I'm back from the bread-crate customer. They supply palletizing cells to the makers of bakery dispatch lines, so our machine goes into somebody else's line and must fit what stands there.

They need a four-axis palletizing robot arm with its pedestal and a gripper that takes a whole layer: four crates of 600 x 400 x 150 mm, two by two, 60 kg together. Nothing may reach under the crates. They have openings under the rim along the sides and a hand hole in each end.

What they asked for:
- 180 kg at the tool flange, gripper included, at 3,200 mm from the column's axis. The load stays level in every pose.
- Lowest layer on a 150 mm pallet on the floor; underside of the highest layer 2.4 m up.
- Work all round, a full turn. A loaded half turn takes 3 s at most, at five layers a minute, three shifts.
- Each layer lands within 2 mm.
- If power or air fails, arm and crates stay where they are.
- The stand covers at most 1.6 x 3.0 m of floor. The arm without stand and gripper weighs under 1.5 t, for the site's truck.
- Few kinds of spare part.

Given interfaces: tool flange to ISO 9409-1-160-6-M10. The arm's foot must also fit existing plinths: eight M24 in four pairs on a 920 mm circle. The cabinet is separate and gives 400 V three-phase through a 24-pole heavy-duty plug, and air at 6 bar.

It works indoors among flour dust and crumbs, and is wiped down, not hosed.

We'd build 300 a year. It is a middle-priced machine: they compare prices, but a stopped line costs them more. We are a machine works that buys its castings. This volume won't pay for dies, and our largest mill can't take a whole stand of the size this reach needs.

---

**What a layer of bread asks of each axis**

The worst pose is the arm stretched level. I split the 3,200 mm into 350 from column to shoulder, 1,250 upper arm, 1,350 forearm and 250 from wrist to flange. The payload alone loads the shoulder with 180 x 9.81 x 2.6 m = 4,590 N m; a wrist kept level never tilts, so its 250 mm load the levelling links and not this drive. With the arm's own weight I estimate 8,700 N m there and 3,300 N m at the elbow. The column carries no weight in torque, but must swing an estimated 3,300 kg m².

**Level crates without a tilt motor**

A driven tilt axis would hold 180 x 9.81 x 0.25 = 441 N m all day and hang another drive on the end of the arm. Two parallelograms do it passively. A rear link runs from a tower on the column to a bell crank at the elbow, and an upper rod runs from the crank to the wrist.

The crank's legs are 480 and 495 mm. The second parallelogram folds flat when the forearm rises to 39°, so the controller stops at 19°. There the lever is 495 x sin 20° = 169 mm and the payload pulls on the rod with 2.6 kN. In an aluminium tube of 55 x 4 that is 4 MPa.

The crank turns on two thin ball bearings at the elbow. The other five pivots use the same pair of tapered roller bearings on a 40 mm pin, with seals on both sides.

**The shoulder needs help**

The three main axes share one motor: 24 N m rated, 75 N m peak. Through 203.5:1 at 85% the shoulder gets 4,150 N m rated and 12,970 peak, from a reducer rated at 7,000. Neither rating covers 8,700.

A counterweight giving 6,100 N m at 0.6 m behind the shoulder would weigh about 1,040 kg and break the weight limit. I use a hydropneumatic cylinder, bore 63 and rod 32. With the arm level, 146 bar on 2,313 mm² gives 34 kN, and a lever of 181 mm makes that 6.1 kN m. By estimate the drive then holds 3,600 N m at most in any pose.

**The elbow drive sits at the elbow**

A motor on the column working the forearm through a rod would unload the shoulder. But that linkage also goes flat at both ends, and would leave about 140° of fold. The direct drive gives 180°.

It has 249:1, 4,900 N m rated and 12,250 peak, both set by the reducer. At 95°/s its motor turns at 3,940 rpm of its 4,000.

Sixteen M12 screws clamp the reducer's case through a thick ring in the forearm. At 72 kN each, on a radius of 157 mm with friction of 0.1, they hold 18 kN m.

**A column that turns past a full circle**

Cables outside the column would have to wrap round it, so they rise through its middle. The reducer is hollow, and the motor stands beside the axis and drives it through 20 and 94 teeth. That gives 3,580 N m rated and 11,190 peak. Over 590 mm of free length the cables twist 314° per metre at ±185°; they bear 360°.

A fixed stop would block a full turn. Instead, a dog on the column drags a pin along slots in two guides in the base. A crash damper on each side takes 70 kN x 80 mm = 5,600 J, which is what the loaded arm has at full reach and 105°/s. A motor still pushing at 11,190 N m would add 33 kN x 80 mm = 2,700 J. Before release the dampers must be made to take that too, or a safety-rated cut-off must rule it out.

**Wrist**

Taking gripper and layer as a slab of 1.6 x 0.9 m, the inertia is about 50 kg m². A smaller motor through 81:1 gives 480 N m rated, enough for 9 rad/s².

**Castings for 300 a year**

The column, the tower, both arms, the crank, the rear link, the upper rod's eyes and the wrist are sand castings in A356-T6; the base is ductile iron. Patterns and cores suit this volume. They ask for draft, 3 mm of stock on milled faces, and openings where the cores stand.

The upper arm hangs on its reducers from one side, which leaves the other free for motors and links but twists the arm at every swing. An open ribbed section is weak in twist. So behind cells 42 mm deep lies a 16 mm floor, and behind that a closed box with 20 mm side walls. Its core stands in two windows and four plugged holes.

The forearm is hollow, with walls of about 9 to 10 mm. A laminated one would be lighter, but means hand work.

**Holding crates from above**

Squeezing the layer by friction alone would also rely on friction between the crates in the middle. Instead, twelve stainless hooks on two shafts enter the openings under the rims, three to a crate, and ledges on two end paddles enter the hand holes.

I allow 900 N sideways on the layer in a brake stop. On the hooks' noses, 163 mm below the shaft, that is 147 N m; on their heels, 260 mm below, it would be 234. Two toggles past dead centre hold 400. Along the layer, spring-applied rod locks hold 1,400 N. None of these needs air.

**A stand our mill can't take**

The frame is welded from 200 mm square tube, with legs splayed 35°. Only its 25 mm top plate is milled, loose. It is then bedded in 3 mm of resin on four corner plates and pulled down by twelve M20 from below.

**Cables and hoses**

Power for elbow and wrist, with air and valve cable, leaves the column in a conduit, climbs the upper arm behind a guard and follows the forearm. At the flange, hose and valve cable lie in a reversed loop between a drum on the wrist and a pan on the gripper.

**Assembly and service**

Column, first reducer and base are joined upside down on a bench and bolted to the stand. The column motor and tower follow, then upper arm, forearm, crank, wrist and links. The counterbalance goes in with the arm upright and its drain valve open. The connection box, the gripper, the wiring and the covers come last, in that order.

To change the column motor, the tower is unbolted and swung aside on the rear link. First the gripper must be propped level from below, because only the tower keeps the wrist from tipping. Spent crash dampers come out through a window under the base's band.

**Check against the brief**

- 180 kg at 3,200 mm: met by calculation for the drives, with the arm straight and level. The shoulder's holds at most 3,600 N m of 4,150, the elbow's 3,300 of 4,900. The gripper is estimated at 120 kg, so with 60 kg of crates nothing is spare. It must be weighed, and lightened if it comes out heavier.
- Level load: met, by the linkage.
- Whole layer with nothing under it: to be tested on the customer's crates. Hooks and ledges only enter the openings, but their fit depends on the shape of the rims.
- Floor pallet: met. With the upper arm level and the forearm about 42° down, the layer reaches it at about 2.9 m.
- Highest layer at 2.4 m: met. Arm upright and forearm 19° up put its underside at about 2.7 m.
- Full turn: met, 370°.
- Half turn in 3 s: met by calculation. It needs ramps of 1.29 s and 4,700 N m of 11,190.
- Five layers a minute, three shifts: to be tested. Two half turns in 12 s average 3,080 N m (root mean square) of 3,580 at the column; the shoulder's heating is the closer case. How long reducers, bearings and castings last at this pace has yet to be worked out.
- Within 2 mm: to be tested. I estimate 3 mm of give for 1 kN sideways at the load, so the arm must settle first.
- Power or air failure: met by calculation. The shoulder's brake holds 60 x 203.5 = 12,200 N m against 8,700, even without the counterbalance, and the elbow's 60 x 249 = 14,900 against 3,300. The crates are kept by the toggles, 400 N m against 234, and the rod locks, 1,400 N against 900.
- Floor area: met, 1.36 x 2.57 m.
- Arm under 1.5 t: met by estimate, about 1,200 kg.
- Few spares: partly met. There is one main motor size and one bearing for five of the pivots, but each axis has its own reducer. Question to the customer: are four kinds acceptable? One for all would put the shoulder's size on the wrist.
- Foot, plug and air: met as far as specified, with eight M24 in four pairs on a 920 mm circle, a 24-pole plug and a union for 8 mm air hose. Question to the customer: are the bolts of each pair 15° apart on the plinths, as on our foot? If not, its holes must move.
- Flange: partly met. Screws, dowel and pilot follow ISO 9409-1, but the rim is 198 mm across instead of 200. It must be turned to 200 before release.
- Dust: to be tested. The arm's rolling bearings are sealed or shut in, but the hook shafts run in open plain bearings, and the column is open on top and will collect crumbs. Before release a removable sheet hood must close that top; how warm the column motor then runs has to be worked out.
- Price: not costed. Castings, reducers and machining must be priced for 300 a year before release.

Known weak spots: the buffers of shoulder and elbow stop the loaded arm only from a quarter of top speed; above that, at up to sixteen times the energy, the controller must brake first. Before release this braking must be safety-rated, from the resolver board to the brakes, and begin early enough for the brakes alone to stop the arm. The model still has the 198 mm rim, the open column top and crash dampers too small for a motor that keeps pushing, and it lacks this safety-rated braking. A layer must be seated on the stack before release, because nothing supports it from below. The column's post under the shoulder reducer is thick and hard to feed, so the first casting is X-rayed there.

design.py (build123d, millimetres) builds the pieces and their assembly, and ends with product, the parts list, where each made piece names the folder of its shop programs. Its other words: bodies: what moves as one, the first standing still; joins: how the copies of a body hold; joints: a tree, each at 0 in the pose drawn; flexible: thin and springy; stops: copies that meet at the end of a range; loops: pins that close a linkage; couples: gears, screws, belts and cables; followers: pushed along until they touch; order: each copy with the way it comes from, and how far; show: about six seconds of the product at work; stands: false if it is held, hung or bolted down; mounted: what a wall, door or bench holds; pushed: stays until it is moved on; yearly: how many are made in a year; spec: the ratings, loads, sizes and flows of such a product; drives: what moves each axis; tools: tool points with their payload; unit: two parts of one bought reducer or screw; harnesses: wires and cables with their ends, holds and runs, cut to length. Part 1 of 6:

FILE: design.py
"""Four-axis palletizing robot, 180 kg at 3200 mm, on its pedestal, with a gripper for four bread crates."""
import math
from collections import namedtuple
from contextlib import contextmanager
from functools import cache

from build123d import *


def polar(radius, angle, centre=(0, 0)):
    return centre[0] + radius * math.cos(math.radians(angle)), centre[1] + radius * math.sin(math.radians(angle))


def circle_of(radius, count, first=0, centre=(0, 0)):
    return [polar(radius, first + 360 * k / count, centre) for k in range(count)]


# ---------------------------------------------------------------- axes and links
PEDESTAL_H = 1000
CELL_TURN = 23  # pedestal, base and gripper against the arm's plane
SHOULDER = (350, 750)  # out from axis 1, up from the foot
UPPER_ARM, FOREARM, WRIST_OUT = 1250, 1350, 250
ARM_ANGLE, FOREARM_ANGLE = 87, -40
REAR_LEG, FRONT_LEG = polar(480, 150), polar(495, 39)  # the bell crank's legs, short sides of both parallelograms
LUG_Y0, LUG_Y1 = 73, 133  # faces of the tower's lug, the crank's ears and the wrist's horn
LINK_Y = (LUG_Y0 + LUG_Y1) / 2
EYE_W = LUG_Y1 - LUG_Y0
PIVOT_GAP = 4  # between a lug and the eye beside it
ROD_Y = LUG_Y1 + PIVOT_GAP + EYE_W / 2
TOWER_PIVOT = (SHOULDER[0] + REAR_LEG[0], SHOULDER[1] + REAR_LEG[1])
TRUNNION, BALANCER_Y = (-339, 628), -225
BALANCER_LEVER = polar(188, 189)  # the rod eye's pin on the upper arm
STOCK = 3  # machining stock on the castings
SEAT_PLAY = 0.16  # on the diameter of a milled seat that takes a bought reducer's spigot
GLUE_GAP = 0.2  # on the diameter of a bonded seat
REGISTER_PLAY = 0.02  # on the diameter of each spigot between a motor and its reducer, H7/h6: the motor runs true within 0.03

UP, DOWN, RIGHT, LEFT, FAR, NEAR = (0, 0, 1), (0, 0, -1), (1, 0, 0), (-1, 0, 0), (0, 1, 0), (0, -1, 0)
PITCH = {3: 0.5, 4: 0.7, 5: 0.8, 6: 1, 8: 1.25, 10: 1.5, 12: 1.75, 16: 2, 20: 2.5, 24: 3}
CLEARANCE = {3: 3.4, 4: 4.5, 5: 5.5, 6: 6.6, 8: 9, 10: 11, 12: 13.5, 16: 17.5, 20: 22, 24: 26}
DRILL_POINT, HSS_POINT, REAM_STOCK = 140, 118, 0.5

# ---------------------------------------------------------------- machined features
# "at" is the middle of the mouth, "way" points out of the metal.
Seat = namedtuple("Seat", "at way d depth core lead", defaults=(0, 0))  # round recess; core: what is open before; lead: chamfer of a fit
Drilled = namedtuple("Drilled", "at way d depth tap thread pitch", defaults=(0, 0, 0))


class Gland(Seat):
    """A seal's seat: its lead-in lies 30 degrees to the axis."""


class Reamed(Drilled):
    """A dowel's hole, H7."""


def moved(at, way, by):
    return tuple(a + w * by for a, w in zip(at, way))


def faced(at, way, d, core=0, stock=STOCK + 1):
    """A round face, milled down to 'at'."""
    return Seat(moved(at, way, stock), way, d, stock, core)


def tapped(at, way, size, thread, pitch=None):
    pitch = pitch or PITCH[size]
    return Drilled(at, way, round(size - pitch, 1), thread + 2 * pitch, size, thread, pitch)


def passing(at, way, size, depth):
    """A clearance hole through 'depth' of metal."""
    return Drilled(at, way, CLEARANCE[size], depth + 1)


def spun(profile, at=(0, 0, 0), way=UP):
    """A (radius, height) profile revolved about 'way'."""
    section = Face(Wire.make_polygon([(r, 0, z) for r, z in profile]))
    return Solid.revolve(section, 360, Axis.Z).moved(Plane(at, z_dir=way).location)


def rod(at, way, d, length):
    return Solid.make_cylinder(d / 2, length, Plane(at, z_dir=way))


def block(x0, x1, y0, y1, z0, z1):
    return Solid.make_box(x1 - x0, y1 - y0, z1 - z0, Plane((x0, y0, z0)))


def lead_depth(seat):
    return seat.lead / math.tan(math.radians(30 if isinstance(seat, Gland) else 45))


def cutter(cut):
    r = cut.d / 2
    if isinstance(cut, Seat):
        mouth = [(r + cut.lead, 0), (r, -lead_depth(cut))] if cut.lead else [(r, 0)]
        return spun([(0, 0), *mouth, (r, -cut.depth), (0, -cut.depth)], cut.at, cut.way)
    if isinstance(cut, Reamed):
        drill = r - REAM_STOCK / 2
        return spun([(0, 1), (r, 1), (r, -cut.depth), (drill, -cut.depth), (0, -cut.depth - drill / math.tan(math.radians(HSS_POINT / 2)))], cut.at, cut.way)
    mouth = [(cut.tap / 2, 1), (cut.tap / 2, -cut.thread), (r, -cut.thread)] if cut.tap else [(r, 1)]
    point = r / math.tan(math.radians(DRILL_POINT / 2)) if cut.d <= 25 else 0
    return spun([(0, 1), *mouth, (r, -cut.depth), (0, -cut.depth - point)], cut.at, cut.way)


def machine(cuts):
    """Takes the seats, then the holes, out of the part that is being built."""
    for kind in (Seat, Drilled):
        if tools := [cutter(cut) for cut in cuts if isinstance(cut, kind)]:
            add(tools, mode=Mode.SUBTRACT)


# ---------------------------------------------------------------- sculpted bodies
def side(y):
    return Plane.XZ.offset(-y)


def level(z):
    return Plane.XY.offset(z)


def across(x):
    return Plane.YZ.offset(x)


def outline(corners, inset=0):
    """A polygon of (u, v, radius) corners, moved in by 'inset'; a radius that has no room is as large as fits."""
    count = len(corners)
    points = [Vector(u, v) for u, v, _ in corners]
    hand = math.copysign(1, sum(points[k - 1].cross(points[k]).Z for k in range(count)))
    ways = [(points[(k + 1) % count] - points[k]).normalized() for k in range(count)]
    turns = [math.atan2(ways[k - 1].cross(ways[k]).Z, ways[k - 1].dot(ways[k])) for k in range(count)]
    points = [p + Vector(0, 0, hand).cross(ways[k - 1] + ways[k]) * (inset / (1 + math.cos(turns[k]))) for k, p in enumerate(points)]
    wanted = [max(c[2] - inset * math.copysign(1, t * hand), 2) * math.tan(abs(t) / 2) for c, t in zip(corners, turns)]
    arcs = []
    for k, p in enumerate(points):
        sides = [(0.98 * (points[n] - p).length, wanted[n]) for n in (k - 1, (k + 1) % count)]
        run = min(wanted[k], *(room - min(other, room / 2) for room, other in sides))
        arcs.append(Edge.make_tangent_arc(p - ways[k - 1] * run, ways[k - 1], p + ways[k] * run))
    return Wire([edge for k, arc in enumerate(arcs) for edge in (arc, Edge.make_line(arc @ 1, arcs[(k + 1) % count] @ 0))])


def around(centre, radius, start, end, count=2):
    """Corners that wrap an arc of a circle."""
    step = (end - start) / count
    return [(*polar(radius / math.cos(math.radians(step / 2)), start + step * (k + 0.5), centre), radius) for k in range(count)]


def oblong(u0, u1, v0, v1, radius):
    return [(u0, v0, radius), (u1, v0, radius), (u1, v1, radius), (u0, v1, radius)]


def between(first, second, share):
    return [tuple(a + (b - a) * share for a, b in zip(p, q)) for p, q in zip(first, second)]


def lofted(plane, rows, ruled=False):
    """A solid through rows of (height, corners, inset)."""
    return Solid.make_loft([outline(corners, inset).moved(plane(height).location) for height, corners, inset in rows], ruled)


def pad(plane, corners, start, end, edge=0):
    """An outline extruded from one height to another, both rims rounded by 'edge'."""
    rim = outline(corners).moved(plane(start).location)
    body = Solid.extrude(Face(rim), plane(end).origin - plane(start).origin)
    ends = body.faces().sort_by(Axis((0, 0, 0), plane(0).z_dir))
    return body.fillet(edge, ends[0].edges() + ends[-1].edges()) if edge else body


def drafted(plane, corners, start, end, draft=2, edge=0):
    """An outline that narrows by its draft from 'start' to 'end', where its rim is rounded."""
    body = lofted(plane, [(start, corners, 0), (end, corners, abs(end - start) * math.tan(math.radians(draft)))], True)
    top = body.faces().sort_by(Axis((0, 0, 0), plane(end).origin - plane(start).origin))[-1]
    return body.fillet(edge, top.edges()) if edge else body


def boss(at, way, d, height, draft=3):
    return spun([(0, 0), (d / 2 + height * math.tan(math.radians(draft)), 0), (d / 2, height), (0, height)], at, way)


def radial(radius, angle, z):
    """A place on a round wall, and the way out of it."""
    return (*polar(radius, angle), z), (*polar(1, angle), 0)


def xz(point, y):
    return point[0], y, point[1]


# ---------------------------------------------------------------- motors and reducers: the sizes that the castings meet
Motor = namedtuple("Motor", "square corner spigot circle screw flats bore length ties")
MAIN = Motor(190, 240, 180, 215, 12, 172, 150, 155, 84)  # axes 1 to 3
SMALL = Motor(155, 188, 130, 165, 10, 144, 120, 85, 69)  # axis 4
FLANGE_T, SHIELD_T, CAP_H, CAP_FLATS = 22, 20, 76, 140
SHAFT_D, SHAFT_OUT = 28, 58

Reducer = namedtuple("Reducer", "carrier gap length discs_from discs_to back cranks hollow")
RV1 = Reducer(200, 18, 195, 55, 115, 165, 135, 70)
RV2 = Reducer(145, 18, 170, 45, 100, 130, 75, 23)
RV3 = Reducer(122, 12, 153, 42, 92, 120, 70, 23)
RV4 = Reducer(78, 9, 84, 28, 50, 66, 48, 23)
RV1_CASE_BOLTS, RV1_CARRIER_BOLTS = circle_of(262, 16, 11.25), circle_of(170, 12, 15)
RV2_CASE_BOLTS = circle_of(152, 12, 15)
RV2_CARRIER_BOLTS = [polar(118, group + step) for group in (30, 150, 270) for step in (-21, -7, 7, 21)]
RV3_CASE_BOLTS, RV3_DOWELS = circle_of(157, 16, 11.25), circle_of(157, 2, 90)
RV3_CARRIER_BOLTS = [polar(r, group + step) for group in (30, 150, 270) for r, steps in ((104, (-26, -13, 0, 13, 26)), (81, (-25.5, -8.5, 8.5, 25.5))) for step in steps]
RV4_CASE_BOLTS, RV4_CARRIER_BOLTS = circle_of(103, 8, 22.5), circle_of(62, 6)
MODULE, PINION_TEETH, GEAR_TEETH = 3, 20, 94  # axis 1's first stage
MOTOR1_ANGLE = 120
MOTOR1 = polar(MODULE * (PINION_TEETH + GEAR_TEETH) / 2, MOTOR1_ANGLE)

# Passive pivots: two tapered roller bearings 32008 on a 40 mm pin
PIN_D, PIVOT_SEAT, PIVOT_BEARING_W, CUP_W, CUP_SHOULDER, COLLAR_D, NUT_ROOM, BEARING_IN = 40, 68, 19, 14.5, 61, 50, 70, 8
CUP_DEPTH, CUP_TIGHT, SPACER_PAD = BEARING_IN + PIVOT_BEARING_W, 0.04, 1.5  # the cups' seats are P7; the pad stands out from a fork's cheek
BUFFER_D, BUFFER_H, BUFFER_STUD = 63, 32, 10
GAUGE_L, LONG_GAUGE_L = 61, 101  # from a gauge cartridge's seat to the face that has its notch


def motor_seat(motor, at, way, wall, turn=45):
    """Spigot bore and four tapped holes of an IEC servo flange."""
    face = Plane(at, x_dir=RIGHT, z_dir=way)
    return [faced(at, way, motor.corner + 8, 60), Seat(at, way, motor.spigot, 5, 60, 0.5), Seat(at, way, 76, wall, 60),
            *[tapped(tuple(face.from_local_coords(p)), way, motor.screw, 2 * motor.screw - 3) for p in circle_of(motor.circle / 2, 4, turn)]]


def bearing_eye(point, y0, y1, clear):
    """Both faces of an eye, and from each the seat for a cup and a seal; the rib between them locates both cups."""
    return [*[cut for y, way in ((y0, NEAR), (y1, FAR)) for cut in (faced(xz(point, y), way, clear, 50), Seat(xz(point, y), way, PIVOT_SEAT - CUP_TIGHT, CUP_DEPTH, 50, 0.5))],
            Seat(xz(point, y0 + CUP_DEPTH), NEAR, CUP_SHOULDER, y1 - y0 - 2 * CUP_DEPTH + 0.5, 50)]


def spacer_pad(point, y):
    """Cast inside a fork's near cheek, where the pivot's spacer bears."""
    return boss(xz(point, y - SPACER_PAD - 1), FAR, COLLAR_D - 3, SPACER_PAD + STOCK)


def spacer_face(point, y):
    """The pad is faced through the bore of the far cheek."""
    return faced(xz(point, y), FAR, COLLAR_D - 1, stock=STOCK)


def buffer_hole(at, way):
    return tapped(at, way, BUFFER_STUD, 15)


def gauge_hole(at, way, depth):
    return tapped(at, way, 16, 22, 1.5)._replace(depth=depth)


def notch(at, way):
    """A shallow cone: the axis is at its mastering angle where the cartridge's probe sinks deepest."""
    return Drilled(at, way, 10, 1)


def dowel_hole(at, way, d=10, depth=12):
    return Seat(at, way, d, depth, 0, 0.3)


def eye_core(middle):
    """The cored hole of an eye, with its tapered prints."""
    return spun([(0, -80), (25, -80), (27, 0), (25, 80), (0, 80)], middle, FAR)


def nut_side(point, y, recess, through):
    """The pin's bore in a lug, and the recess for its locknut."""
    return [Seat(xz(point, y), NEAR, NUT_ROOM, recess, 0, 0.5), Seat(xz(point, y + recess), NEAR, PIN_D, through - recess + STOCK + 1, 0, 0.5)]


Clamp = namedtuple("Clamp", "bore span height")  # span: between its two screws; height: of the bore's centre
CONDUIT_CLAMP, TRUNK_CLIP, BRANCH_CLIP = Clamp(48, 84, 30), Clamp(32, 58, 20), Clamp(14, 40, 13)
ROOT_CLAMP, ELBOW_CLIP, SCREEN_CLAMP = Clamp(36, 66, 28), Clamp(18, 46, 16), Clamp(30, 58, 52)


def clamp_screws(clamp, place, lift=0):
    return [place * Pos(s * clamp.span / 2, 0, lift) for s in (-1, 1)]


def clamp_holes(clamp, *places):
    return [tapped(tuple(at.position), tuple(at.z_axis.direction), 6, 14) for place in places for at in clamp_screws(clamp, place)]


def facing(at, way, x_dir=None):
    return Plane(at, x_dir=x_dir, z_dir=way).location


# ---------------------------------------------------------------- base
FOOT_R, FOOT_FLATS, FOOT_T = 500, 432, 42
FOOT_CORNERS = (45, 135, 225, 315)
FOOT_BOLTS = [polar(460, corner + step) for corner in FOOT_CORNERS for step in (-7.5, 7.5)]
BASE_UNDERSIDE, BASE_SEAT, BASE_TOP = 122, 150, 326
BAND_R, BAND_Z0, BAND_Z1, BAND_T = 416, 112, 330, 2
BAND_SCREWS = [(angle, 300) for angle in (6, 90, 174)]  # on each half: degrees round, height
TUNNEL_Z, TUNNEL_D, BOX_X = 66, 70, 436
BASE_CLIP = facing((300, 0, BASE_UNDERSIDE), DOWN, FAR)
BOX_SCREWS = [(y, z) for y in (-75, 75) for z in (40, 92)]
FOOT_PINS, FOOT_PIN_D, TRANSPORT_HOLES = circle_of(460, 2, 45), 20, circle_of(466, 2, 118)
DOG_ANGLE, DOG_DOWEL_ANGLES, DOG_DOWEL_D, GAUGE1_R, GAUGE1_ANGLE = 101.25, (-33.75, 33.75), 20, 402, 100  # on the column
BASE_BORE_R, GUIDE_ANGLE, GUIDE_Z, GUIDE_T = 389, DOG_ANGLE + 180 - CELL_TURN, (195, 290), 25  # the two guides of axis 1's drag stop
BASE_WALL_R = BASE_BORE_R + 20  # the wall under the band feeds the top rim as it freezes
GUIDE_SCREWS, GUIDE_HEADS_R = range(-40, 41, 16), 401.9
STOP_WINDOW = oblong(-90, 90, 190, 278, 20)  # under the band: the crash dampers are renewed through it
FOOT_POCKET = oblong(422, 560, -96, 96, 34)  # round each pair of bolts
GUIDE_HEADS = [radial(GUIDE_HEADS_R, GUIDE_ANGLE + angle, z + GUIDE_T / 2) for z in GUIDE_Z for angle in GUIDE_SCREWS]
DRAIN1 = (-108, 0)  # axis 1's drain plug, in the reducer's carrier
BASE_CUTS = [faced((0, 0, BASE_TOP), UP, 2 * BAND_R + 12, 2 * BASE_BORE_R), faced((0, 0, BASE_SEAT + 6), UP, 450, 120), Seat((0, 0, BASE_SEAT + 6), UP, 2 * RV1.carrier + SEAT_PLAY, 6, 120, 1),
             *[faced((*p, FOOT_T), UP, 50) for p in FOOT_BOLTS], *[passing((*p, FOOT_T), UP, 24, FOOT_T - 0.5) for p in FOOT_BOLTS],
             *[passing((*p, BASE_SEAT), UP, 16, 32) for p in RV1_CARRIER_BOLTS], *[faced((*p, BASE_SEAT - 26), DOWN, 32) for p in RV1_CARRIER_BOLTS], Drilled((*DRAIN1, BASE_SEAT), UP, 42, 30)]
BASE_JIG = [*[tapped((BOX_X, y, z), RIGHT, 8, 16) for y, z in BOX_SCREWS], *clamp_holes(ROOT_CLAMP, BASE_CLIP),
            *[Reamed((*p, 0), DOWN, FOOT_PIN_D, 20) for p in FOOT_PINS], *[Drilled((*p, 0), DOWN, 12, 84) for p in FOOT_PINS + TRANSPORT_HOLES],
            *[passing(at, way, 12, 14) for at, way in GUIDE_HEADS], notch((*polar(GAUGE1_R, GAUGE1_ANGLE - CELL_TURN), BASE_TOP), UP),
            *[tapped(*radial(BAND_R, angle + half, z), 6, 12) for angle, z in BAND_SCREWS for half in (0, 180)]]


def dog_places(angles, turn=0):
    """On the circle of reducer 1's case bolts."""
    return [polar(math.hypot(*RV1_CASE_BOLTS[0]), turn + angle) for angle in angles]


@cache
def cast_base():
    wall = [(400, -STOCK, 2), (FOOT_R + 1, -STOCK, 2), (FOOT_R - 1, 46, 10), (418, 108, 6), (BASE_WALL_R + 2, 110, 3), (BASE_WALL_R, 280, 10), (BAND_R, 288, 3), (BAND_R, BASE_TOP + STOCK, 2),
            (BASE_BORE_R, BASE_TOP + STOCK, 2), (BASE_BORE_R, 146, 14), (232, 146, 8), (218, BASE_SEAT + 6 + STOCK, 3), (66, BASE_SEAT + 6 + STOCK, 3), (66, BASE_UNDERSIDE, 12), (385, BASE_UNDERSIDE, 24)]
    with BuildPart() as base:
        revolve(Face(outline(wall).moved(Plane.XZ.location)), Axis.Z)
        add(drafted(level, oblong(-FOOT_FLATS - 2, FOOT_FLATS + 2, -FOOT_FLATS - 2, FOOT_FLATS + 2, 20), -10, 340, 1.5), mode=Mode.INTERSECT)
        add(pad(across, oblong(-100, 100, 20, 109, 10), 395, BOX_X))  # seat of the connection box
        for angle in range(30, 360, 60):  # ribs under the floor
            add(pad(side, [(200, 130, 2), (200, 112, 8), (402, 30, 2), (394, 130, 2)], -8, 8).rotate(Axis.Z, angle))
        add([rod((340, 0, TUNNEL_Z), RIGHT, TUNNEL_D, 110), pad(side, STOP_WINDOW, 350, 450)], mode=Mode.SUBTRACT)
        add([drafted(level, FOOT_POCKET, BAND_Z0, FOOT_T + STOCK, 2).rotate(Axis.Z, corner) for corner in FOOT_CORNERS], mode=Mode.SUBTRACT)
        add([rod(at, way, 22, 20) for at, way in GUIDE_HEADS], mode=Mode.SUBTRACT)
    return base.part


def make_base():
    with BuildPart() as base:
        add(cast_base())
        split(bisect_by=Plane.XY)
        machine(BASE_CUTS + BASE_JIG)
    return base.part


# ---------------------------------------------------------------- rotating column
COLUMN_SEAT, DECK_Z, MOTOR1_Z, COLUMN_WALL = 330, 410, 420, 15
DRUM_R, DRUM_Y, RV2_Y, MOTOR2_Y, COLUMN_FAR = 228, -30, -95, 105, 330
RV2_BACK = RV2_Y + RV2.length
RING_R = DRUM_R - 3  # seat of the black guard ring
TUB_TOP, TOWER_X, TOWER_FEET_Y, TOWER_NOSE = 730, -190, (-4, 292), (240, 964)
TOWER_SCREWS = [*[(TOWER_X + dx, y, TUB_TOP) for y in TOWER_FEET_Y for dx in (-66, 66)], *[(TOWER_NOSE[0], LINK_Y + dy, TOWER_NOSE[1]) for dy in (-42, 42)]]
TOWER_DOWELS = [(TOWER_X, y, TUB_TOP) for y in TOWER_FEET_Y]
BRACKET_Y, TRUNNION_BOSS_Y, TRUNNION_SCREWS = -392, -50, circle_of(38, 6)
BRACKET_BOLTS = [(-336, 460), (-188, 460)]
BRACKET_DOWELS = [(-408, 444), (-150, 444)]  # they take the counterbalance's pull
STOP_R, STOP_ANGLE, STOP_Y, STOP_HALF = 264, 124, -64, 30  # the shoulder's buffer lug
STOP_LUG = Plane(xz(polar(STOP_R, STOP_ANGLE, SHOULDER), STOP_Y), x_dir=xz(polar(1, STOP_ANGLE - 90), 0), z_dir=NEAR)
BUFFER_SEATS = [(tuple(STOP_LUG.from_local_coords((STOP_HALF * s, 0, 0))), tuple(STOP_LUG.x_dir * s)) for s in (1, -1)]
GAUGE1 = gauge_hole((*polar(GAUGE1_R, GAUGE1_ANGLE), BASE_TOP + GAUGE_L), UP, 54)
FORK_PADS, FORK_PAD_Y, FORK_SCREWS_Z = (50, -120), COLUMN_FAR + 9, (470, 610)  # they take the fork pockets for transport
DECK_CLAMP = facing((195, -105, DECK_Z), UP, RIGHT)
COLUMN_CLIP = facing((160, MOTOR2_Y + 6, 612), FAR, RIGHT)
HATCH_X, HATCH_Y, HATCH_Z = -372, 150, 505
HATCH_SCREWS = [(dy, dz) for dy in (-62, 62) for dz in (-62, 62)]
RING_SCREWS = (20, 80, 330)
OIL_PLUGS = {UP: [(*polar(190, angle), DECK_Z) for angle in (215, 250)],  # axis 1: one to fill, one to vent and dip
             FAR: [xz(p, MOTOR2_Y) for p in circle_of(116, 2, 90, SHOULDER)]}  # axis 2: fill and drain
DECK_RIBS = (210, 225, 240, 255)  # under the counterbalance's shelf
SKIRT_AT, SKIRT_R, SKIRT_Z = (-35, -40), 415, (384, 436)  # the round step under the far wall
COLUMN_NEAR_SIDE = [(-330, 396, 4), (255, 396, 4), (305, 500, 90), *around(SHOULDER, DRUM_R, -75, 125, 3), (-110, 722, 420), (-398, 716, 24), (-384, 560, 200)]
COLUMN_FAR_SIDE = [(-235, 396, 4), (150, 396, 4), (255, 535, 90), *around((346, 750), 184, -70, 125, 3), (-110, 704, 420), (-275, 700, 24), (-270, 560, 200)]
COLUMN_ROWS = [(DRUM_Y, 0), (40, 0), (110, 0.02), (180, 0.12), (240, 0.3), (290, 0.56), (318, 0.8), (COLUMN_FAR, 1)]  # y, share of the far side's outline
MOTOR2_WINDOW = [*around(SHOULDER, 170, -90, 132, 3), (75, 745, 130), (125, 582, 70)]
AXIS1_CUTS = [faced((0, 0, COLUMN_SEAT), DOWN, 600, 440), Seat((0, 0, COLUMN_SEAT), DOWN, 480 + SEAT_PLAY, 17, 440, 1), *[tapped((*p, COLUMN_SEAT), DOWN, 16, 38) for p in RV1_CASE_BOLTS],
              Seat((0, 0, 384), DOWN, 119.93, 32, 104, 0.5), *motor_seat(MAIN, (*MOTOR1, MOTOR1_Z), UP, 36, MOTOR1_ANGLE + 45), faced(GAUGE1.at, UP, 38)]
TOWER_SEAT_CUTS = [*[faced((TOWER_X, y, TUB_TOP), UP, 186, stock=14) for y in TOWER_FEET_Y], faced(xz(TOWER_NOSE, LINK_Y), UP, 136, stock=16), *[tapped(p, UP, 12, 26) for p in TOWER_SCREWS],
                   *[dowel_hole(p, UP) for p in TOWER_DOWELS]]
AXIS2_CUTS = [faced(xz(SHOULDER, RV2_BACK - 5), NEAR, 404, 60), Seat(xz(SHOULDER, RV2_BACK - 5), NEAR, 340, 5, 60, 1), *[passing((SHOULDER[0] + u, RV2_BACK, SHOULDER[1] + v), NEAR, 16, 34) for u, v in RV2_CASE_BOLTS],
              faced(xz(SHOULDER, MOTOR2_Y), FAR, 332, 240), *motor_seat(MAIN, xz(SHOULDER, MOTOR2_Y), FAR, 32)]
TRUNNION_CUTS = [faced(xz(TRUNNION, TRUNNION_BOSS_Y), NEAR, 108), Seat(xz(TRUNNION, TRUNNION_BOSS_Y), NEAR, 40, 54, 0, 1)]
CHEEK_CUTS = [faced((-280, BRACKET_Y, 640), NEAR, 560, 270), *[tapped(xz(p, BRACKET_Y), NEAR, 20, 44) for p in BRACKET_BOLTS]]
COLUMN_JIG = [*[buffer_hole(at, way) for at, way in BUFFER_SEATS], *[tapped((HATCH_X, HATCH_Y + dy, HATCH_Z + dz), LEFT, 6, 12) for dy, dz in HATCH_SCREWS],
              *clamp_holes(CONDUIT_CLAMP, DECK_CLAMP), *clamp_holes(ROOT_CLAMP, COLUMN_CLIP),
              GAUGE1, *[tapped((TRUNNION[0] + u, TRUNNION_BOSS_Y, TRUNNION[1] + v), NEAR, 8, 24) for u, v in TRUNNION_SCREWS],
              *[tapped((x, FORK_PAD_Y, z), FAR, 16, 28) for x in FORK_PADS for z in FORK_SCREWS_Z],
              *[tapped(xz(polar(RING_R, a, SHOULDER), -42), xz(polar(1, a), 0), 6, 18) for a in RING_SCREWS],
              *[tapped(p, way, 16, 34, 1.5) for way, plugs in OIL_PLUGS.items() for p in plugs], *[Reamed(xz(p, BRACKET_Y), NEAR, 16, 26) for p in BRACKET_DOWELS]]


def column_shell(inset):
    rows = [(y, between(COLUMN_NEAR_SIDE, COLUMN_FAR_SIDE, share), inset) for y, share in COLUMN_ROWS]
    return lofted(side, rows)


@cache
def cast_column():
    deck = [(54, 388, 3), (236, 388, 10), (230, COLUMN_SEAT - STOCK, 2), (290, COLUMN_SEAT - STOCK, 2), (280, 390, 12), (342, 390, 12), (384, 356, 10), (386, 336, 3),
            (404, 336, 4), (402, 368, 14), (352, DECK_Z, 16), (54, DECK_Z, 3)]
    rib = [(276, 394, 2), (276, 348, 2), (392, 348, 2), (392, 362, 2), (346, 394, 2)]
    lip = [(392, 342, 2), (452, 342, 6), (451, 362, 9), (386, 374, 2)]
    lip_plan = [(-60, -385, 10), (130, -470, 10), (520, -470, 10), (520, 520, 10), (-420, 520, 10), (-420, 200, 10), (-370, 60, 10)]
    shelf = [(-445, BRACKET_Y + 1, 14), (-90, BRACKET_Y + 1, 14), (-90, -310, 10), (-300, -110, 10), (-375, -110, 20), (-445, -300, 90)]
    cheek = [(-446, 384, 10), (-120, 384, 200), (30, 352, 6), (60, 372, 6), (-70, 412, 200), (-160, 484, 14), (-430, 484, 14)]
    with BuildPart() as room:
        add(column_shell(COLUMN_WALL))
        add(block(-500, 700, DRUM_Y + COLUMN_WALL, COLUMN_FAR - COLUMN_WALL, DECK_Z + 2, 1100), mode=Mode.INTERSECT)
        add(rod(xz(SHOULDER, DRUM_Y - 10), FAR, 2 * DRUM_R - 8, MOTOR2_Y + STOCK - DRUM_Y + 10), mode=Mode.SUBTRACT)
        add(pad(side, [(200, 400, 2), (400, 400, 2), (400, 562, 2), (262, 562, 20)], 60, 116), mode=Mode.SUBTRACT)  # post under the reducer's wall
    with BuildPart() as column:
        add(column_shell(0))
        add(spun([(0, 400), (80, 400), (72, 520), (22, 700), (0, 700)]))  # swelling round the cables
        add(room.part, mode=Mode.SUBTRACT)
        add(spun([(0, 380), (54, 380), (54, DECK_Z + 2), (66, DECK_Z + 2), (59, 518), (10, 694), (0, 694)]), mode=Mode.SUBTRACT)
        add(pad(level, [(-372, -12, 30), (112, -12, 30), (112, 230, 40), (40, 308, 80), (-262, 308, 40), (-352, 180, 200)], 660, 1000), mode=Mode.SUBTRACT)  # open top
        add(pad(side, MOTOR2_WINDOW, 200, COLUMN_FAR + 10), mode=Mode.SUBTRACT)
        add(rod(xz(SHOULDER, DRUM_Y + 5), NEAR, 2 * RING_R, 27))
        add(spun([(0, 0), (206, 0), (211, 130), (0, 130)], xz(SHOULDER, RV2_BACK - 5 - STOCK), NEAR), mode=Mode.SUBTRACT)  # the reducer's room
        revolve(Face(outline(deck).moved(Plane.XZ.location)), Axis.Z)
        add(Solid.revolve(Face(outline(lip).moved(Plane.XZ.location)), 360, Axis.Z) & pad(level, lip_plan, 330, 390))
        add([pad(side, rib, -9, 9).rotate(Axis.Z, angle) for angle in DECK_RIBS])
        add(rod((*SKIRT_AT, SKIRT_Z[0]), UP, 2 * SKIRT_R, SKIRT_Z[1] - SKIRT_Z[0]) & block(-400, 400, COLUMN_FAR - 2, 500, *SKIRT_Z))
        add(pad(level, shelf, 386, DECK_Z - 2, 5))
        add(pad(side, cheek, BRACKET_Y - STOCK, BRACKET_Y + 38, 3))
        add(boss((*MOTOR1, DECK_Z - 5), UP, MAIN.corner - 4, MOTOR1_Z + STOCK - DECK_Z + 5) - rod((0, 0, 380), UP, 140, 60))
        add([boss(xz(TRUNNION, 0), NEAR, 98, STOCK - TRUNNION_BOSS_Y), boss(moved(GAUGE1.at, DOWN, 30), UP, 34, 30 + STOCK)])
        add([drafted(side, oblong(x - 26, x + 26, FORK_SCREWS_Z[0] - 40, FORK_SCREWS_Z[1] + 30, 10), COLUMN_FAR - 4, FORK_PAD_Y, 10) for x in FORK_PADS])
        for y in TOWER_FEET_Y:
            add(drafted(level, oblong(TOWER_X - 84, TOWER_X + 84, y - 24, y + 27, 18), TUB_TOP + STOCK, TUB_TOP - 40, 3))
        add(pad(level, oblong(TOWER_NOSE[0] - 26, TOWER_NOSE[0] + 26, LINK_Y - 60, LINK_Y + 60, 20), TOWER_NOSE[1] - 22, TOWER_NOSE[1] + STOCK))
        add(pad(STOP_LUG.offset, oblong(-STOP_HALF, STOP_HALF, -32, 31, 3), 31, -40))
        add(pad(STOP_LUG.offset, oblong(-STOP_HALF - 6, STOP_HALF + 6, -46, 29, 12), -36, -92, 5))
        add(pad(across, oblong(HATCH_Y - 76, HATCH_Y + 76, HATCH_Z - 76, HATCH_Z + 76, 14), HATCH_X, HATCH_X + 58))
        add(pad(across, oblong(HATCH_Y - 56, HATCH_Y + 56, HATCH_Z - 56, HATCH_Z + 56, 26), HATCH_X - 30, HATCH_X + 80), mode=Mode.SUBTRACT)
        add(pad(across, oblong(HATCH_Y - 80, HATCH_Y + 80, HATCH_Z - 80, HATCH_Z + 80, 14), HATCH_X - 30, HATCH_X), mode=Mode.SUBTRACT)
        add(pad(level, oblong(-40, 44, -36, 16, 8), -24, 0).moved(COLUMN_CLIP))
        add([rod(xz(TRUNNION, 5), NEAR, 32, 75), rod((*MOTOR1, 380), UP, 66, 50), rod(xz(SHOULDER, 50), FAR, 66, 70), rod((0, 60, 36), FAR, 62, 40).moved(DECK_CLAMP)], mode=Mode.SUBTRACT)
    return column.part


def make_column():
    with BuildPart() as column:
        add(cast_column())
        machine(AXIS1_CUTS + TOWER_SEAT_CUTS + AXIS2_CUTS + TRUNNION_CUTS + CHEEK_CUTS + COLUMN_JIG)
    return column.part


# ---------------------------------------------------------------- link tower: the arch on the column that holds the rear link
TOWER_FOOT_T, TOWER_HOLE = 20, (-172, 845)
TOWER_CUTS = [*[faced((TOWER_X, y, TUB_TOP), DOWN, 186) for y in TOWER_FEET_Y], faced(xz(TOWER_NOSE, LINK_Y), DOWN, 140),
              *[passing(p, DOWN, 12, TOWER_FOOT_T) for p in TOWER_SCREWS], *[dowel_hole(p, DOWN) for p in TOWER_DOWELS],
              faced(xz(TOWER_PIVOT, LUG_Y0 - 4), NEAR, 124, stock=36), faced(xz(TOWER_PIVOT, LUG_Y1 + 4), FAR, 124, stock=60), *bearing_eye(TOWER_PIVOT, LUG_Y0, LUG_Y1, 124)]


@cache
def cast_link_tower():
    leg = [(TUB_TOP + 10, -238, -142, 0, 20), (795, -234, -142, 0.02, 19), (855, -218, -124, 0.16, 21), (910, -182, -76, 0.52, 28), (945, -140, -40, 0.85, 29), (972, -100, -30, 1, 24)]  # z, from x, to x, share of the way in, half width
    strut = [(-60, 938, 10), (60, 962, 500), (262, 966, 4), (262, 986, 6), (90, 988, 500), (-50, 1026, 10)]
    with BuildPart() as tower:
        add(pad(side, around(TOWER_PIVOT, 52, 0, 360, 4), LUG_Y0 - STOCK, LUG_Y1 + STOCK, 3))
        add(pad(side, strut, LUG_Y0 + 4, LUG_Y1 - 4, 3))
        for y in TOWER_FEET_Y:
            add(lofted(level, [(z, oblong(x0, x1, y + (LINK_Y - y) * s - half, y + (LINK_Y - y) * s + half, 15), 0) for z, x0, x1, s, half in leg]))
            add(pad(level, oblong(TOWER_X - 82, TOWER_X + 82, y - 23, y + 23, 16), TUB_TOP - STOCK, TUB_TOP + TOWER_FOOT_T))
        add(pad(level, oblong(TOWER_NOSE[0] - 24, TOWER_NOSE[0] + 24, LINK_Y - 58, LINK_Y + 58, 18), TOWER_NOSE[1] - STOCK, TOWER_NOSE[1] + TOWER_FOOT_T))
        for y0, y1 in ((LUG_Y0, LUG_Y0 + 18), (LUG_Y1, LUG_Y1 - 18)):
            add(drafted(side, [(2, 960, 7), (95, 976, 4), (2, 1003, 7)], y0, y1, 3), mode=Mode.SUBTRACT)
        add([rod(xz(TOWER_PIVOT, 0), FAR, 54, 200), rod(xz(TOWER_HOLE, -50), FAR, 14, 400)], mode=Mode.SUBTRACT)
    return tower.part


def make_link_tower():
    with BuildPart() as tower:
        add(cast_link_tower())
        machine(TOWER_CUTS)
    return tower.part


# ---------------------------------------------------------------- upper arm: z runs from the shoulder to the elbow
ELBOW = (0, UPPER_ARM)
ARM_FACE, EAR_Y, HUB_Y, RV3_Y, HEAD_FLOOR = -330, -270, -150, -178, -226
EYE_SLOT, LEVER_BORE_L = (BALANCER_Y - 21, BALANCER_Y + 21), 92
GUARD_FROM, GUARD_LEAN, GUARD_L, GUARD_W = (82, 160), 3.6, 790, 108
GUARD = Plane(xz(GUARD_FROM, ARM_FACE), x_dir=xz(polar(1, GUARD_LEAN), 0), z_dir=NEAR)
GUARD_SCREWS = [(u, v) for u in (-46, 46) for v in (25, 300, 525, 765)]
ARM_CLAMPS = [GUARD.location * Pos(0, v, ARM_FACE - EAR_Y) for v in (-36, 905)]
ARM_STOPS = [(130, 1), (-1, -1)]  # the arm's angles at which a cast lug meets a buffer, and the side of the column's lug that it meets
ARM_PADS = [(u, v) for u in (-72, 72) for v in (88, 238)]  # for a second hose guard
HEAD_DISH_D, HEAD_DISH_DEPTH = 126, 3
GAUGE2_R, GAUGE2_ANGLE, GAUGE3_ANGLE, GAUGE3_Y, RV3_BARREL = 182, 240, -110, RV3_Y + 23, 290
GAUGE2 = gauge_hole(xz(polar(GAUGE2_R, GAUGE2_ANGLE), RV2_Y + 8 - GAUGE_L), NEAR, 52)
GAUGE3 = gauge_hole(xz(polar(RV3_BARREL / 2 + GAUGE_L, GAUGE3_ANGLE, ELBOW), GAUGE3_Y), xz(polar(1, GAUGE3_ANGLE), 0), 32)
LOCK_LUG = polar(267, 138)
ELBOW_STOP_R, ELBOW_STOP_ANGLE = 266, 3  # from the elbow, and ahead of the line to the shoulder
ELBOW_STOP_AT = polar(ELBOW_STOP_R, ELBOW_STOP_ANGLE - 90, ELBOW)
ELBOW_STOP_D, ELBOW_STOP_FOOT, ELBOW_STOP_SCREWS = 56, 16, circle_of(39, 4, 45)
HEAD_WASHERS = HEAD_FLOOR + 10
ARM_INNER_SIDE = [(205, -60, 60), (256, 230, 600), (168, 690, 2500), (140, 1060, 2500), *around(ELBOW, 139, 0, 180), (-102, 980, 1500), (-82, 600, 3000), (-52, 300, 130), (-205, 150, 130), (-222, -60, 40)]
ARM_OUTER_SIDE = [(160, -40, 40), (156, 230, 600), (116, 690, 2500), (104, 1020, 2500), *around(ELBOW, 122, 0, 180), (-44, 980, 1500), (-12, 600, 3000), (10, 260, 130), (-110, 110, 130), (-150, -40, 30)]
ARM_ROWS = [(RV2_Y - 5, 0), (-160, 0.02), (-220, 0.09), (-270, 0.27), (-305, 0.56), (ARM_FACE, 1)]
ARM_WINDOWS = [[(96, 330, 30), (150, 215, 60), (216, 96, 14), (226, 240, 200), (201, 411, 24), (106, 411, 24)],
               [(-44, 411, 24), (-38, 290, 60), (-62, 240, 16), (6, 240, 24), (54, 330, 30), (46, 411, 24)]]
ARM_CELLS = [[(110, 431, 20), (198, 431, 20), (171, 589, 20), (130, 589, 20)], [(-47, 431, 20), (41, 431, 20), (0, 589, 20), (-60, 589, 20)],
             [(74, 392, 10), (97, 478, 12), (49, 478, 12)],
             [(44, 496, 24), (100, 496, 24), (112, 620, 200), (82, 848, 24), (-4, 848, 24), (8, 620, 200)],
             [(130, 605, 18), (168, 605, 18), (144, 759, 16), (111, 759, 16)], [(-62, 605, 20), (-6, 605, 20), (-18, 759, 20), (-71, 759, 20)],
             [(109, 775, 16), (143, 775, 16), (132, 898, 16), (96, 898, 16)], [(-72, 775, 20), (-19, 775, 20), (-24, 898, 20), (-78, 898, 20)]]
NECK_CELLS = [[(-5, 866, 20), (80, 866, 20), (73, 932, 20), (-7, 932, 20)],
              [(96, 916, 16), (131, 916, 16), (122, 1060, 16), (84, 1060, 16)], [(-79, 916, 20), (-26, 916, 20), (-40, 1060, 20), (-90, 1060, 20)]]
# Behind the floor of its ribbed cells the arm is a closed box, which takes the twist of axis 1. Its core stands in the two windows and in four plugged holes of that floor
ARM_WALL, ARM_BACK_T, CELL_DEPTH, NECK_CELL_DEPTH, CELL_FLOOR_T, CELL_FILLET = 20, 34, 42, 16, 16, 8
SLOPE_FOOT, SLOPE_HEAD = Vector(0, RV2_Y - 7, 280), Vector(0, RV3_Y, 900)
UP_SLOPE = (SLOPE_HEAD - SLOPE_FOOT).normalized()

RIBBED_FACE = Plane((SLOPE_FOOT + SLOPE_HEAD) / 2 - UP_SLOPE * (SLOPE_FOOT + SLOPE_HEAD).Z / 2, x_dir=RIGHT, z_dir=Vector(RIGHT).cross(UP_SLOPE))
HEAD_RECESS = [*around(ELBOW, 119, -12, 192, 3), (-42, 985, 150), (-4, 935, 14), (68, 935, 14), (98, 1000, 150)]
ARM_PRINTS, ARM_PRINT_D = [(62, 610), (52, 700), (42, 790), (-50, 830)], 32
ARM_CUTS = [
    faced((0, RV2_Y + 5, 0), FAR, 330, 170), Seat((0, RV2_Y + 5, 0), FAR, 2 * RV2.carrier + SEAT_PLAY, 5, 170, 1), *[tapped((u, RV2_Y, -v), FAR, 16, 34) for u, v in RV2_CARRIER_BOLTS],
    faced(xz(ELBOW, RV3_Y + 5), FAR, 310), Seat(xz(ELBOW, RV3_Y + 5), FAR, 2 * RV3.carrier + SEAT_PLAY, 5, 0, 1),
    *[passing((u, RV3_Y, UPPER_ARM + v), FAR, 10, RV3_Y - HEAD_FLOOR) for u, v in RV3_CARRIER_BOLTS], *[faced((u, HEAD_WASHERS, UPPER_ARM + v), NEAR, 21, 11, 15) for u, v in RV3_CARRIER_BOLTS],
    faced(xz(ELBOW_STOP_AT, RV3_Y), FAR, 104, stock=STOCK), Seat(xz(ELBOW_STOP_AT, RV3_Y), FAR, 40, 18, 0, 1),
    *[tapped((ELBOW_STOP_AT[0] + u, RV3_Y, ELBOW_STOP_AT[1] + v), FAR, 12, 27) for u, v in ELBOW_STOP_SCREWS], faced(GAUGE2.at, NEAR, 38),
    Seat(xz(BALANCER_LEVER, EAR_Y - 1), NEAR, 60, 4), Seat(xz(BALANCER_LEVER, EAR_Y + 3), NEAR, 30, LEVER_BORE_L, 0, 0.5), tapped(xz(BALANCER_LEVER, EAR_Y + 3 + LEVER_BORE_L), NEAR, 16, 28),
    faced(xz(LOCK_LUG, HUB_Y + 2), NEAR, 38), tapped(xz(LOCK_LUG, HUB_Y + 2), NEAR, 20, 36)]
ARM_JIG = [*[tapped(tuple(GUARD.from_local_coords(p)), NEAR, 6, 12) for p in GUARD_SCREWS], *clamp_holes(CONDUIT_CLAMP, *ARM_CLAMPS), GAUGE2, GAUGE3]


def arm_shell(inset):
    return lofted(side, [(y, between(ARM_INNER_SIDE, ARM_OUTER_SIDE, share), inset) for y, share in ARM_ROWS])


def conduit_way(width, depth):
    """The channel under the hose guard."""
    return pad(lambda v: Plane.XZ.offset(-v), oblong(-width / 2, width / 2, -depth, 40, width / 2 - 6), -60, GUARD_L + 60).moved(GUARD.location)


def stop_lug(arm_angle, hand):
    """A lug that reaches over the column's drum and meets a buffer squarely, and the web that it stands on."""
    angle = STOP_ANGLE + 90 - arm_angle
    face = lambda radius: polar(STOP_HALF + BUFFER_H, angle - 90 * hand, polar(radius, angle))
    behind = lambda radius, by: polar(radius, angle - by * hand)
    lug = [(*face(227), 3), (*face(287), 3), (*behind(290, 23), 20), (*behind(240, 33), 6)]
    web = [(*behind(190, 4), 10), (*behind(298, 10), 10), (*behind(295, 24), 24), (*behind(190, 52), 10)]
    return [pad(side, lug, RV2_Y - 20, DRUM_Y - 4), pad(side, web, HUB_Y + 4, RV2_Y - 5)]


def shoulder_room():
    """The hollow of the arm's root, which opens into the two windows"""
    beside_eye = [(-232, -56, 10), (-160, -56, 20), (-12, 8, 140), (240, 4, 10), (240, 310, 10), (-232, 310, 10)]
    round_eye = [(-240, 96, 10), (-138, 64, 60), (-86, -22, 10), (-12, 8, 100), (240, 4, 10), (240, 310, 10), (-240, 310, 10)]
    with BuildPart() as room:
        add([pad(side, beside_eye, HUB_Y + 9, EYE_SLOT[1] + 24), pad(side, round_eye, HUB_Y, EAR_Y + 20), pad(side, oblong(-200, 200, 166, 300, 10), EAR_Y + 30, ARM_FACE + 24)])
        add(arm_shell(18), mode=Mode.INTERSECT)
        add([conduit_way(92, 76), rod(xz(BALANCER_LEVER, 0), NEAR, 56, 300)], mode=Mode.SUBTRACT)
    return room.part


def torsion_box():
    with BuildPart() as room:
        add([pad(RIBBED_FACE.offset, oblong(-200, 300, 280, 960, 30), CELL_DEPTH + CELL_FLOOR_T, 260, 24),
             pad(side, oblong(-200, 300, 910, 970, 20), RV3_Y - NECK_CELL_DEPTH - CELL_FLOOR_T, ARM_FACE, 12)])
        add(arm_shell(ARM_WALL), mode=Mode.INTERSECT)
        add([conduit_way(92, 76), block(-200, 300, ARM_FACE - 10, ARM_FACE + ARM_BACK_T, 200, 1000),
             lofted(side, [(y, HEAD_RECESS, -CELL_FLOOR_T) for y in (RV3_Y, ARM_FACE)], True)], mode=Mode.SUBTRACT)
        add([rod(RIBBED_FACE.from_local_coords(p), RIBBED_FACE.z_dir, ARM_PRINT_D, CELL_DEPTH + CELL_FLOOR_T + 2) for p in ARM_PRINTS])
    return room.part


@cache
def cast_upper_arm():
    inner_face = [(SLOPE_FOOT.Y, -200, 2), (SLOPE_FOOT.Y, SLOPE_FOOT.Z, 900), (SLOPE_HEAD.Y, SLOPE_HEAD.Z, 900), (SLOPE_HEAD.Y, 1500, 2), (0, 1500, 2), (0, -200, 2)]
    brow = [(-400, 930, 2), (ARM_FACE - 8, 930, 2), (-266, 1130, 500), (-266, 1500, 2), (-400, 1500, 2)]
    scoop = [(-300, -150, 2), (215, -150, 2), (212, 40, 200), (160, 140, 50), (0, 148, 200), (-130, 95, 120), (-300, 40, 2)]
    under_ear = [(-300, -200, 2), (300, -200, 2), (300, -12, 2), (-10, -8, 160), (-160, -72, 30), (-300, -72, 2)]
    rod_sweep = [(-330, -200, 2), (10, -200, 2), (-150, 50, 52), (-240, 70, 60), (-330, 140, 2)]
    ear = [*around(BALANCER_LEVER, 60, 100, 290, 3), (-40, -22, 20), (-90, 90, 20)]
    hub = [(-60, -232, 215), (110, -200, 215), (150, -168, 30), (205, -172, 12), (208, -70, 30), (222, 60, 215), (90, 215, 215), (-110, 185, 30), (-185, 229, 30), (-243, 167, 30),
           (-196, 100, 30), (-232, -40, 215), (-176, -140, 30), (-204, -204, 22), (-160, -236, 22), (-118, -192, 30)]
    with BuildPart() as windows:
        add([drafted(side, window, RV2_Y, ARM_FACE + ARM_BACK_T, 1) for window in ARM_WINDOWS])
        add(arm_shell(ARM_WALL - 1), mode=Mode.INTERSECT)
        add([conduit_way(92, 76), pad(side, oblong(0, 300, 0, 165, 10), EAR_Y + 16, ARM_FACE)], mode=Mode.SUBTRACT)
    with BuildPart() as arm:
        add(arm_shell(0))
        add([pad(across, inner_face, -400, 400), pad(across, brow, -400, 400)], mode=Mode.SUBTRACT)
        add(windows.part, mode=Mode.SUBTRACT)
        add([drafted(RIBBED_FACE.offset, cell, -25, CELL_DEPTH, 1, CELL_FILLET) for cell in ARM_CELLS], mode=Mode.SUBTRACT)
        add([drafted(side, cell, RV3_Y + 10, RV3_Y - NECK_CELL_DEPTH, 1, CELL_FILLET) for cell in NECK_CELLS], mode=Mode.SUBTRACT)
        add(torsion_box(), mode=Mode.SUBTRACT)
        add(pad(side, under_ear, 0, ARM_FACE - 10), mode=Mode.SUBTRACT)
        add(pad(side, ear, HUB_Y + 10, EAR_Y - 10))
        add(pad(side, scoop, EAR_Y, ARM_FACE - 10), mode=Mode.SUBTRACT)
        add(pad(side, rod_sweep, *EYE_SLOT), mode=Mode.SUBTRACT)
        add(pad(side, hub, HUB_Y, RV2_Y - 4, 6))
        add([shoulder_room(), rod(xz(BALANCER_LEVER, EAR_Y - 5), FAR, 22, 96)], mode=Mode.SUBTRACT)
        add(pad(side, HEAD_RECESS, HEAD_FLOOR, ARM_FACE - 20, 5), mode=Mode.SUBTRACT)
        add(conduit_way(60, 59), mode=Mode.SUBTRACT)
        add(pad(level, oblong(-56, 56, -16, 16, 12), EAR_Y - HEAD_FLOOR - 5, 0).moved(ARM_CLAMPS[1]))
        add([boss((0, RV2_Y - 10, 0), FAR, 316, 15 + STOCK), boss(xz(ELBOW, RV3_Y - 10), FAR, 268, 15 + STOCK)])
        for stop in ARM_STOPS:
            add(stop_lug(*stop))
        add([boss(xz(ELBOW_STOP_AT, RV3_Y - 16), FAR, 100, 16 + STOCK), *[boss(GUARD.from_local_coords((*p, -19)), NEAR, 32, 21) for p in ARM_PADS]])
        add(pad(level, oblong(RV3_Y - GAUGE3_Y - 8, 16, -17, 17, 8), -28, 0).moved(facing(GAUGE3.at, GAUGE3.way, FAR)))
        add([boss((0, RV2_Y + 10, 0), NEAR, 176, 50), boss(xz(ELBOW, HEAD_FLOOR), FAR, HEAD_DISH_D, HEAD_DISH_DEPTH, 40)], mode=Mode.SUBTRACT)
    return arm.part


def make_upper_arm():
    with BuildPart() as arm:
        add(cast_upper_arm())
        machine(ARM_CUTS + ARM_JIG)
    return arm.part


# ---------------------------------------------------------------- forearm: x runs from the elbow to the wrist
FOREARM_HALF, FOREARM_WALL, TIP_HALF, TIP_FACE = 50, 8, 45, 220
# The ring between reducer and hub is solid: 16 screws at 72 kN press it with 45 MPa, and hold 18000 N m by friction alone. The hub's flange is sunk into it
ELBOW_RING_R, HUB_SEAT, RING_WINDOWS = 181, FOREARM_HALF - 6, (-22.5, 0, 22.5, 45)
WRIST = (FOREARM, 0)
FOREARM_SIDE = [*around((0, 0), ELBOW_RING_R, 90, 292, 3), (400, -14, 700), (760, 14, 3000), (1230, -24, 900), *around(WRIST, 52, -105, 78, 2), (1130, 78, 2000), (760, 130, 4000), (330, 181, 2500)]
FOREARM_CLAMPS = [Plane((x, -FOREARM_HALF - STOCK, z), x_dir=xz(polar(1, lean - 90), 0), z_dir=NEAR).location for x, z, lean in ((345, 84, 0), (530, 76, -3), (1080, 38, -5))]
FOREARM_CLIP = facing((300, FOREARM_HALF + STOCK, -5), FAR, xz(polar(1, 100), 0))
# One buffer meets the elbow stop just past the fold of 161. The other meets the crank's front leg when the forearm rises 21 degrees above level,
# 18 short of the parallelogram's dead centre. In each block x runs away from its buffer
BUFFER_BLOCK, BUFFER_SCREWS, BUFFER_DOWELS = (56, 65, 65), [(15, -19), (15, 19)], [(42, -16), (42, 16)]
FOLD_STOP, RISE_STOP, LEG_ROOT = 162, 21, (190, 110)
FRONT_EAR = around(FRONT_LEG, 58, -58, 112)
LEG_SLOPE = math.degrees(math.atan2(FRONT_EAR[0][1] - LEG_ROOT[1], FRONT_EAR[0][0] - LEG_ROOT[0]))
AT_BUFFER_BLOCKS = [Rot(0, 180 - FOLD_STOP - ELBOW_STOP_ANGLE, 0) * facing((ELBOW_STOP_R, -FOREARM_HALF - STOCK, ELBOW_STOP_D / 2 + BUFFER_H), NEAR, UP),
                    Rot(0, RISE_STOP, 0) * Pos(xz(LEG_ROOT, 0)) * Rot(0, -LEG_SLOPE, 0) * facing((205, FOREARM_HALF + STOCK, -BUFFER_H), FAR, DOWN)]
TIP_ROOM, CORE_PRINT_D = 33, 40  # half the hollow's width under the tip's milled faces, which leaves walls of 12
BELLY = [Vector(xz(corner, 0)) for corner in FOREARM_SIDE[4:6]]
AT_CORE_PRINT = facing(BELLY[1] + (BELLY[0] - BELLY[1]) / 4, Vector(FAR).cross(BELLY[1] - BELLY[0]), FAR)
CHAFE_PLATE, CHAFE_SCREWS = [(182, 104, 12), (280, 160, 8), (316, 118, 8), (316, 62, 8), (205, 62, 8)], [(236, 110), (281, 136)]  # under the conduit's bend
FOREARM_CUTS = [faced((0, -FOREARM_HALF, 0), NEAR, 352, 260), Seat((0, -FOREARM_HALF, 0), NEAR, 280 + SEAT_PLAY, 27, 260, 1),
                faced((0, HUB_SEAT, 0), FAR, 344, 260, 10), Seat((0, HUB_SEAT, 0), FAR, 280, 8, 260, 1), *[passing(xz(p, -FOREARM_HALF), NEAR, 12, FOREARM_HALF + HUB_SEAT) for p in RV3_CASE_BOLTS],
                faced(xz(WRIST, -TIP_HALF - 4), NEAR, TIP_FACE, 50, 5), faced(xz(WRIST, TIP_HALF + 4), FAR, TIP_FACE, 50, 5), *bearing_eye(WRIST, -TIP_HALF, TIP_HALF, TIP_FACE)]
FOREARM_JIG = [*clamp_holes(CONDUIT_CLAMP, FOREARM_CLAMPS[0]), *clamp_holes(TRUNK_CLIP, *FOREARM_CLAMPS[1:]), *clamp_holes(ELBOW_CLIP, FOREARM_CLIP),
               *[tapped(xz(p, -FOREARM_HALF - STOCK), NEAR, 6, 14) for p in CHAFE_SCREWS], *[Reamed(xz(p, -FOREARM_HALF), NEAR, 16, 24) for p in RV3_DOWELS],
               *[tapped(tuple((at * Pos(p)).position), way, 16, 38) for at, way in zip(AT_BUFFER_BLOCKS, (NEAR, FAR)) for p in BUFFER_SCREWS],
               *[Reamed(tuple((at * Pos(p)).position), way, 16, 24) for at, way in zip(AT_BUFFER_BLOCKS, (NEAR, FAR)) for p in BUFFER_DOWELS]]


def forearm_skin():
    half = FOREARM_HALF + STOCK
    with BuildPart() as skin:
        add([drafted(side, FOREARM_SIDE, 0, y, 1.5, 10) for y in (-half, half)])
    return skin.part


def forearm_core():
    """The room inside, with a print through the belly near the tip. Four necks between the ring's screws join it to the elbow's bore. A pillar joins the walls under each buffer block."""
    half = FOREARM_HALF + STOCK - FOREARM_WALL - 2
    with BuildPart() as core:
        add(lofted(side, [(y, FOREARM_SIDE, FOREARM_WALL + lean) for y, lean in ((-half, 2), (0, 0.8), (half, 2))], True))
        add([rod(xz(WRIST, -60), FAR, 130, 120), rod((0, -60, 0), FAR, 2 * ELBOW_RING_R, 120), block(-200, 125, -60, 60, -250, 250).rotate(Axis.Y, -11)], mode=Mode.SUBTRACT)
        add([pad(across, oblong(-30, 30, -12, 12, 10), 124, ELBOW_RING_R + 8).rotate(Axis.Y, -angle) for angle in RING_WINDOWS])
        neck = FOREARM - TIP_FACE / 2 - 20
        add([pad(level, [(neck - 110, s * (half + 2), 2), (neck, s * TIP_ROOM, 200), (FOREARM, s * TIP_ROOM, 2), (FOREARM, s * 60, 2), (neck - 110, s * 60, 2)], -100, 200) for s in (-1, 1)], mode=Mode.SUBTRACT)
        add([pad(level, oblong(-4, length, -36, 36, 12), -110, 4).moved(at) for at, length in zip(AT_BUFFER_BLOCKS, (58, 90))], mode=Mode.SUBTRACT)
        add(spun([(0, -30), (CORE_PRINT_D / 2, -30), (CORE_PRINT_D / 2, 60), (0, 64)]).moved(AT_CORE_PRINT))
        add([boss((0, 0, 0), way, 268, 100, 2) for way in (NEAR, FAR)])
    return core.part


@cache
def cast_forearm():
    with BuildPart() as forearm:
        add(forearm_skin())
        add([forearm_core(), eye_core(xz(WRIST, 0))], mode=Mode.SUBTRACT)
    return forearm.part


def make_forearm():
    with BuildPart() as forearm:
        add(cast_forearm())
        machine(FOREARM_CUTS + FOREARM_JIG)
    return forearm.part


def make_chafe_plate():
    return flat(CHAFE_PLATE, SHEET_T, [(7, CHAFE_SCREWS)])


# ---------------------------------------------------------------- bell crank
CRANK_FAR, CRANK_SEAT, CRANK_BEARING_W, CRANK_PARTING = 222, 250, 24, LUG_Y0 + 31
CRANK_RING_SCREWS = circle_of(138, 6)
CRANK_SIDE = [*FRONT_EAR, (0, 156, 620), *around(REAR_LEG, 52, 80, 250), (-205, 100, 330), *around((0, 0), 160, 195, 345), (*LEG_ROOT, 400)]
CRANK_SWELL = [*around(polar(400, 39), 36, -58, 112), (0, 150, 620), *around(polar(340, 150), 40, 80, 250), (-190, 92, 330), *around((0, 0), 155, 195, 345), (180, 108, 400)]
CRANK_MOUTH = [*around(polar(44, 39), 100, -10, 80), (0, 141, 140), *around(polar(44, 150), 100, 100, 180), (-141, -12, 140), *around((0, 0), 140, 200, 340), (141, -12, 140)]
CRANK_ROWS = [(110, 0), (140, 0.2), (168, 0.56), (195, 0.84), (CRANK_FAR, 1)]
CRANK_POCKETS = [[(-232, 150, 45), (-140, 72, 12), (-60, 146, 12), (-80, 188, 40), (-170, 200, 60)], [(92, 140, 12), (172, 70, 12), (262, 190, 50), (170, 224, 60), (98, 194, 30)],
                 [(-48, 150, 6), (-8, 154, 6), (-8, 184, 6), (-32, 184, 10)], [(18, 154, 6), (66, 146, 6), (48, 186, 10), (18, 184, 6)]]
CRANK_FIN = oblong(0, 10, 190, 226, 4)  # the rib between the two small pockets stands out above the saddle
CRANK_CUTS = [faced((0, LUG_Y0, 0), NEAR, 310, 220), Seat((0, LUG_Y0, 0), NEAR, CRANK_SEAT, 2 * CRANK_BEARING_W, 220, 1), Seat((0, LUG_Y0 + 2 * CRANK_BEARING_W, 0), NEAR, 238, 12, 220),
              *[tapped(xz(p, LUG_Y0), NEAR, 6, 14) for p in CRANK_RING_SCREWS], *bearing_eye(REAR_LEG, LUG_Y0, LUG_Y1, 124),
              faced(xz(FRONT_LEG, LUG_Y0), NEAR, 124), faced(xz(FRONT_LEG, LUG_Y1), FAR, 124), *nut_side(FRONT_LEG, LUG_Y0, 20, EYE_W),
              *[Drilled(xz(p, LUG_Y0), NEAR, 16, 20) for p in ((-300, 218), (310, 250))]]  # tooling holes


def crank_skin():
    with BuildPart() as skin:
        add([drafted(side, CRANK_SIDE, CRANK_PARTING, y, 1.5, edge) for y, edge in ((LUG_Y0 + 1, 4), (LUG_Y1 - 11, 12))])
        add(lofted(side, [(y, between(CRANK_SWELL, CRANK_MOUTH, share), 0) for y, share in CRANK_ROWS]))
        add([spun([(0, LUG_Y0 - STOCK), (46, LUG_Y0 - STOCK), (47.5, CRANK_PARTING), (46, LUG_Y1 + STOCK), (0, LUG_Y1 + STOCK)], xz(p, 0), FAR) for p in (REAR_LEG, FRONT_LEG)])
        add([boss((0, LUG_Y0 + 5, 0), NEAR, 296, 5 + STOCK), pad(side, CRANK_FIN, LUG_Y0 + 2, CRANK_PARTING - 2)])
        add([drafted(side, pocket, LUG_Y0 - 5, LUG_Y0 + 30, 4) for pocket in CRANK_POCKETS], mode=Mode.SUBTRACT)
    return skin.part


def crank_cores():
    with BuildPart() as core:
        add(lofted(side, [(y - 8, between(CRANK_SWELL, CRANK_MOUTH, share), 12) for y, share in CRANK_ROWS[:-1]]))
        add([block(-500, 500, 0, LUG_Y0 + 42, -300, 500), rod((0, 0, 0), FAR, 290, 134)], mode=Mode.SUBTRACT)
        add(spun([(0, 40), (112, 40), (115, CRANK_PARTING), (115, 130), (126, 130), (129, CRANK_FAR - 2), (127, 260), (0, 260)], way=FAR))
    return [core.part, eye_core(xz(REAR_LEG, CRANK_PARTING))]


@cache
def cast_bell_crank():
    with BuildPart() as crank:
        add(crank_skin())
        add(crank_cores(), mode=Mode.SUBTRACT)
    return crank.part
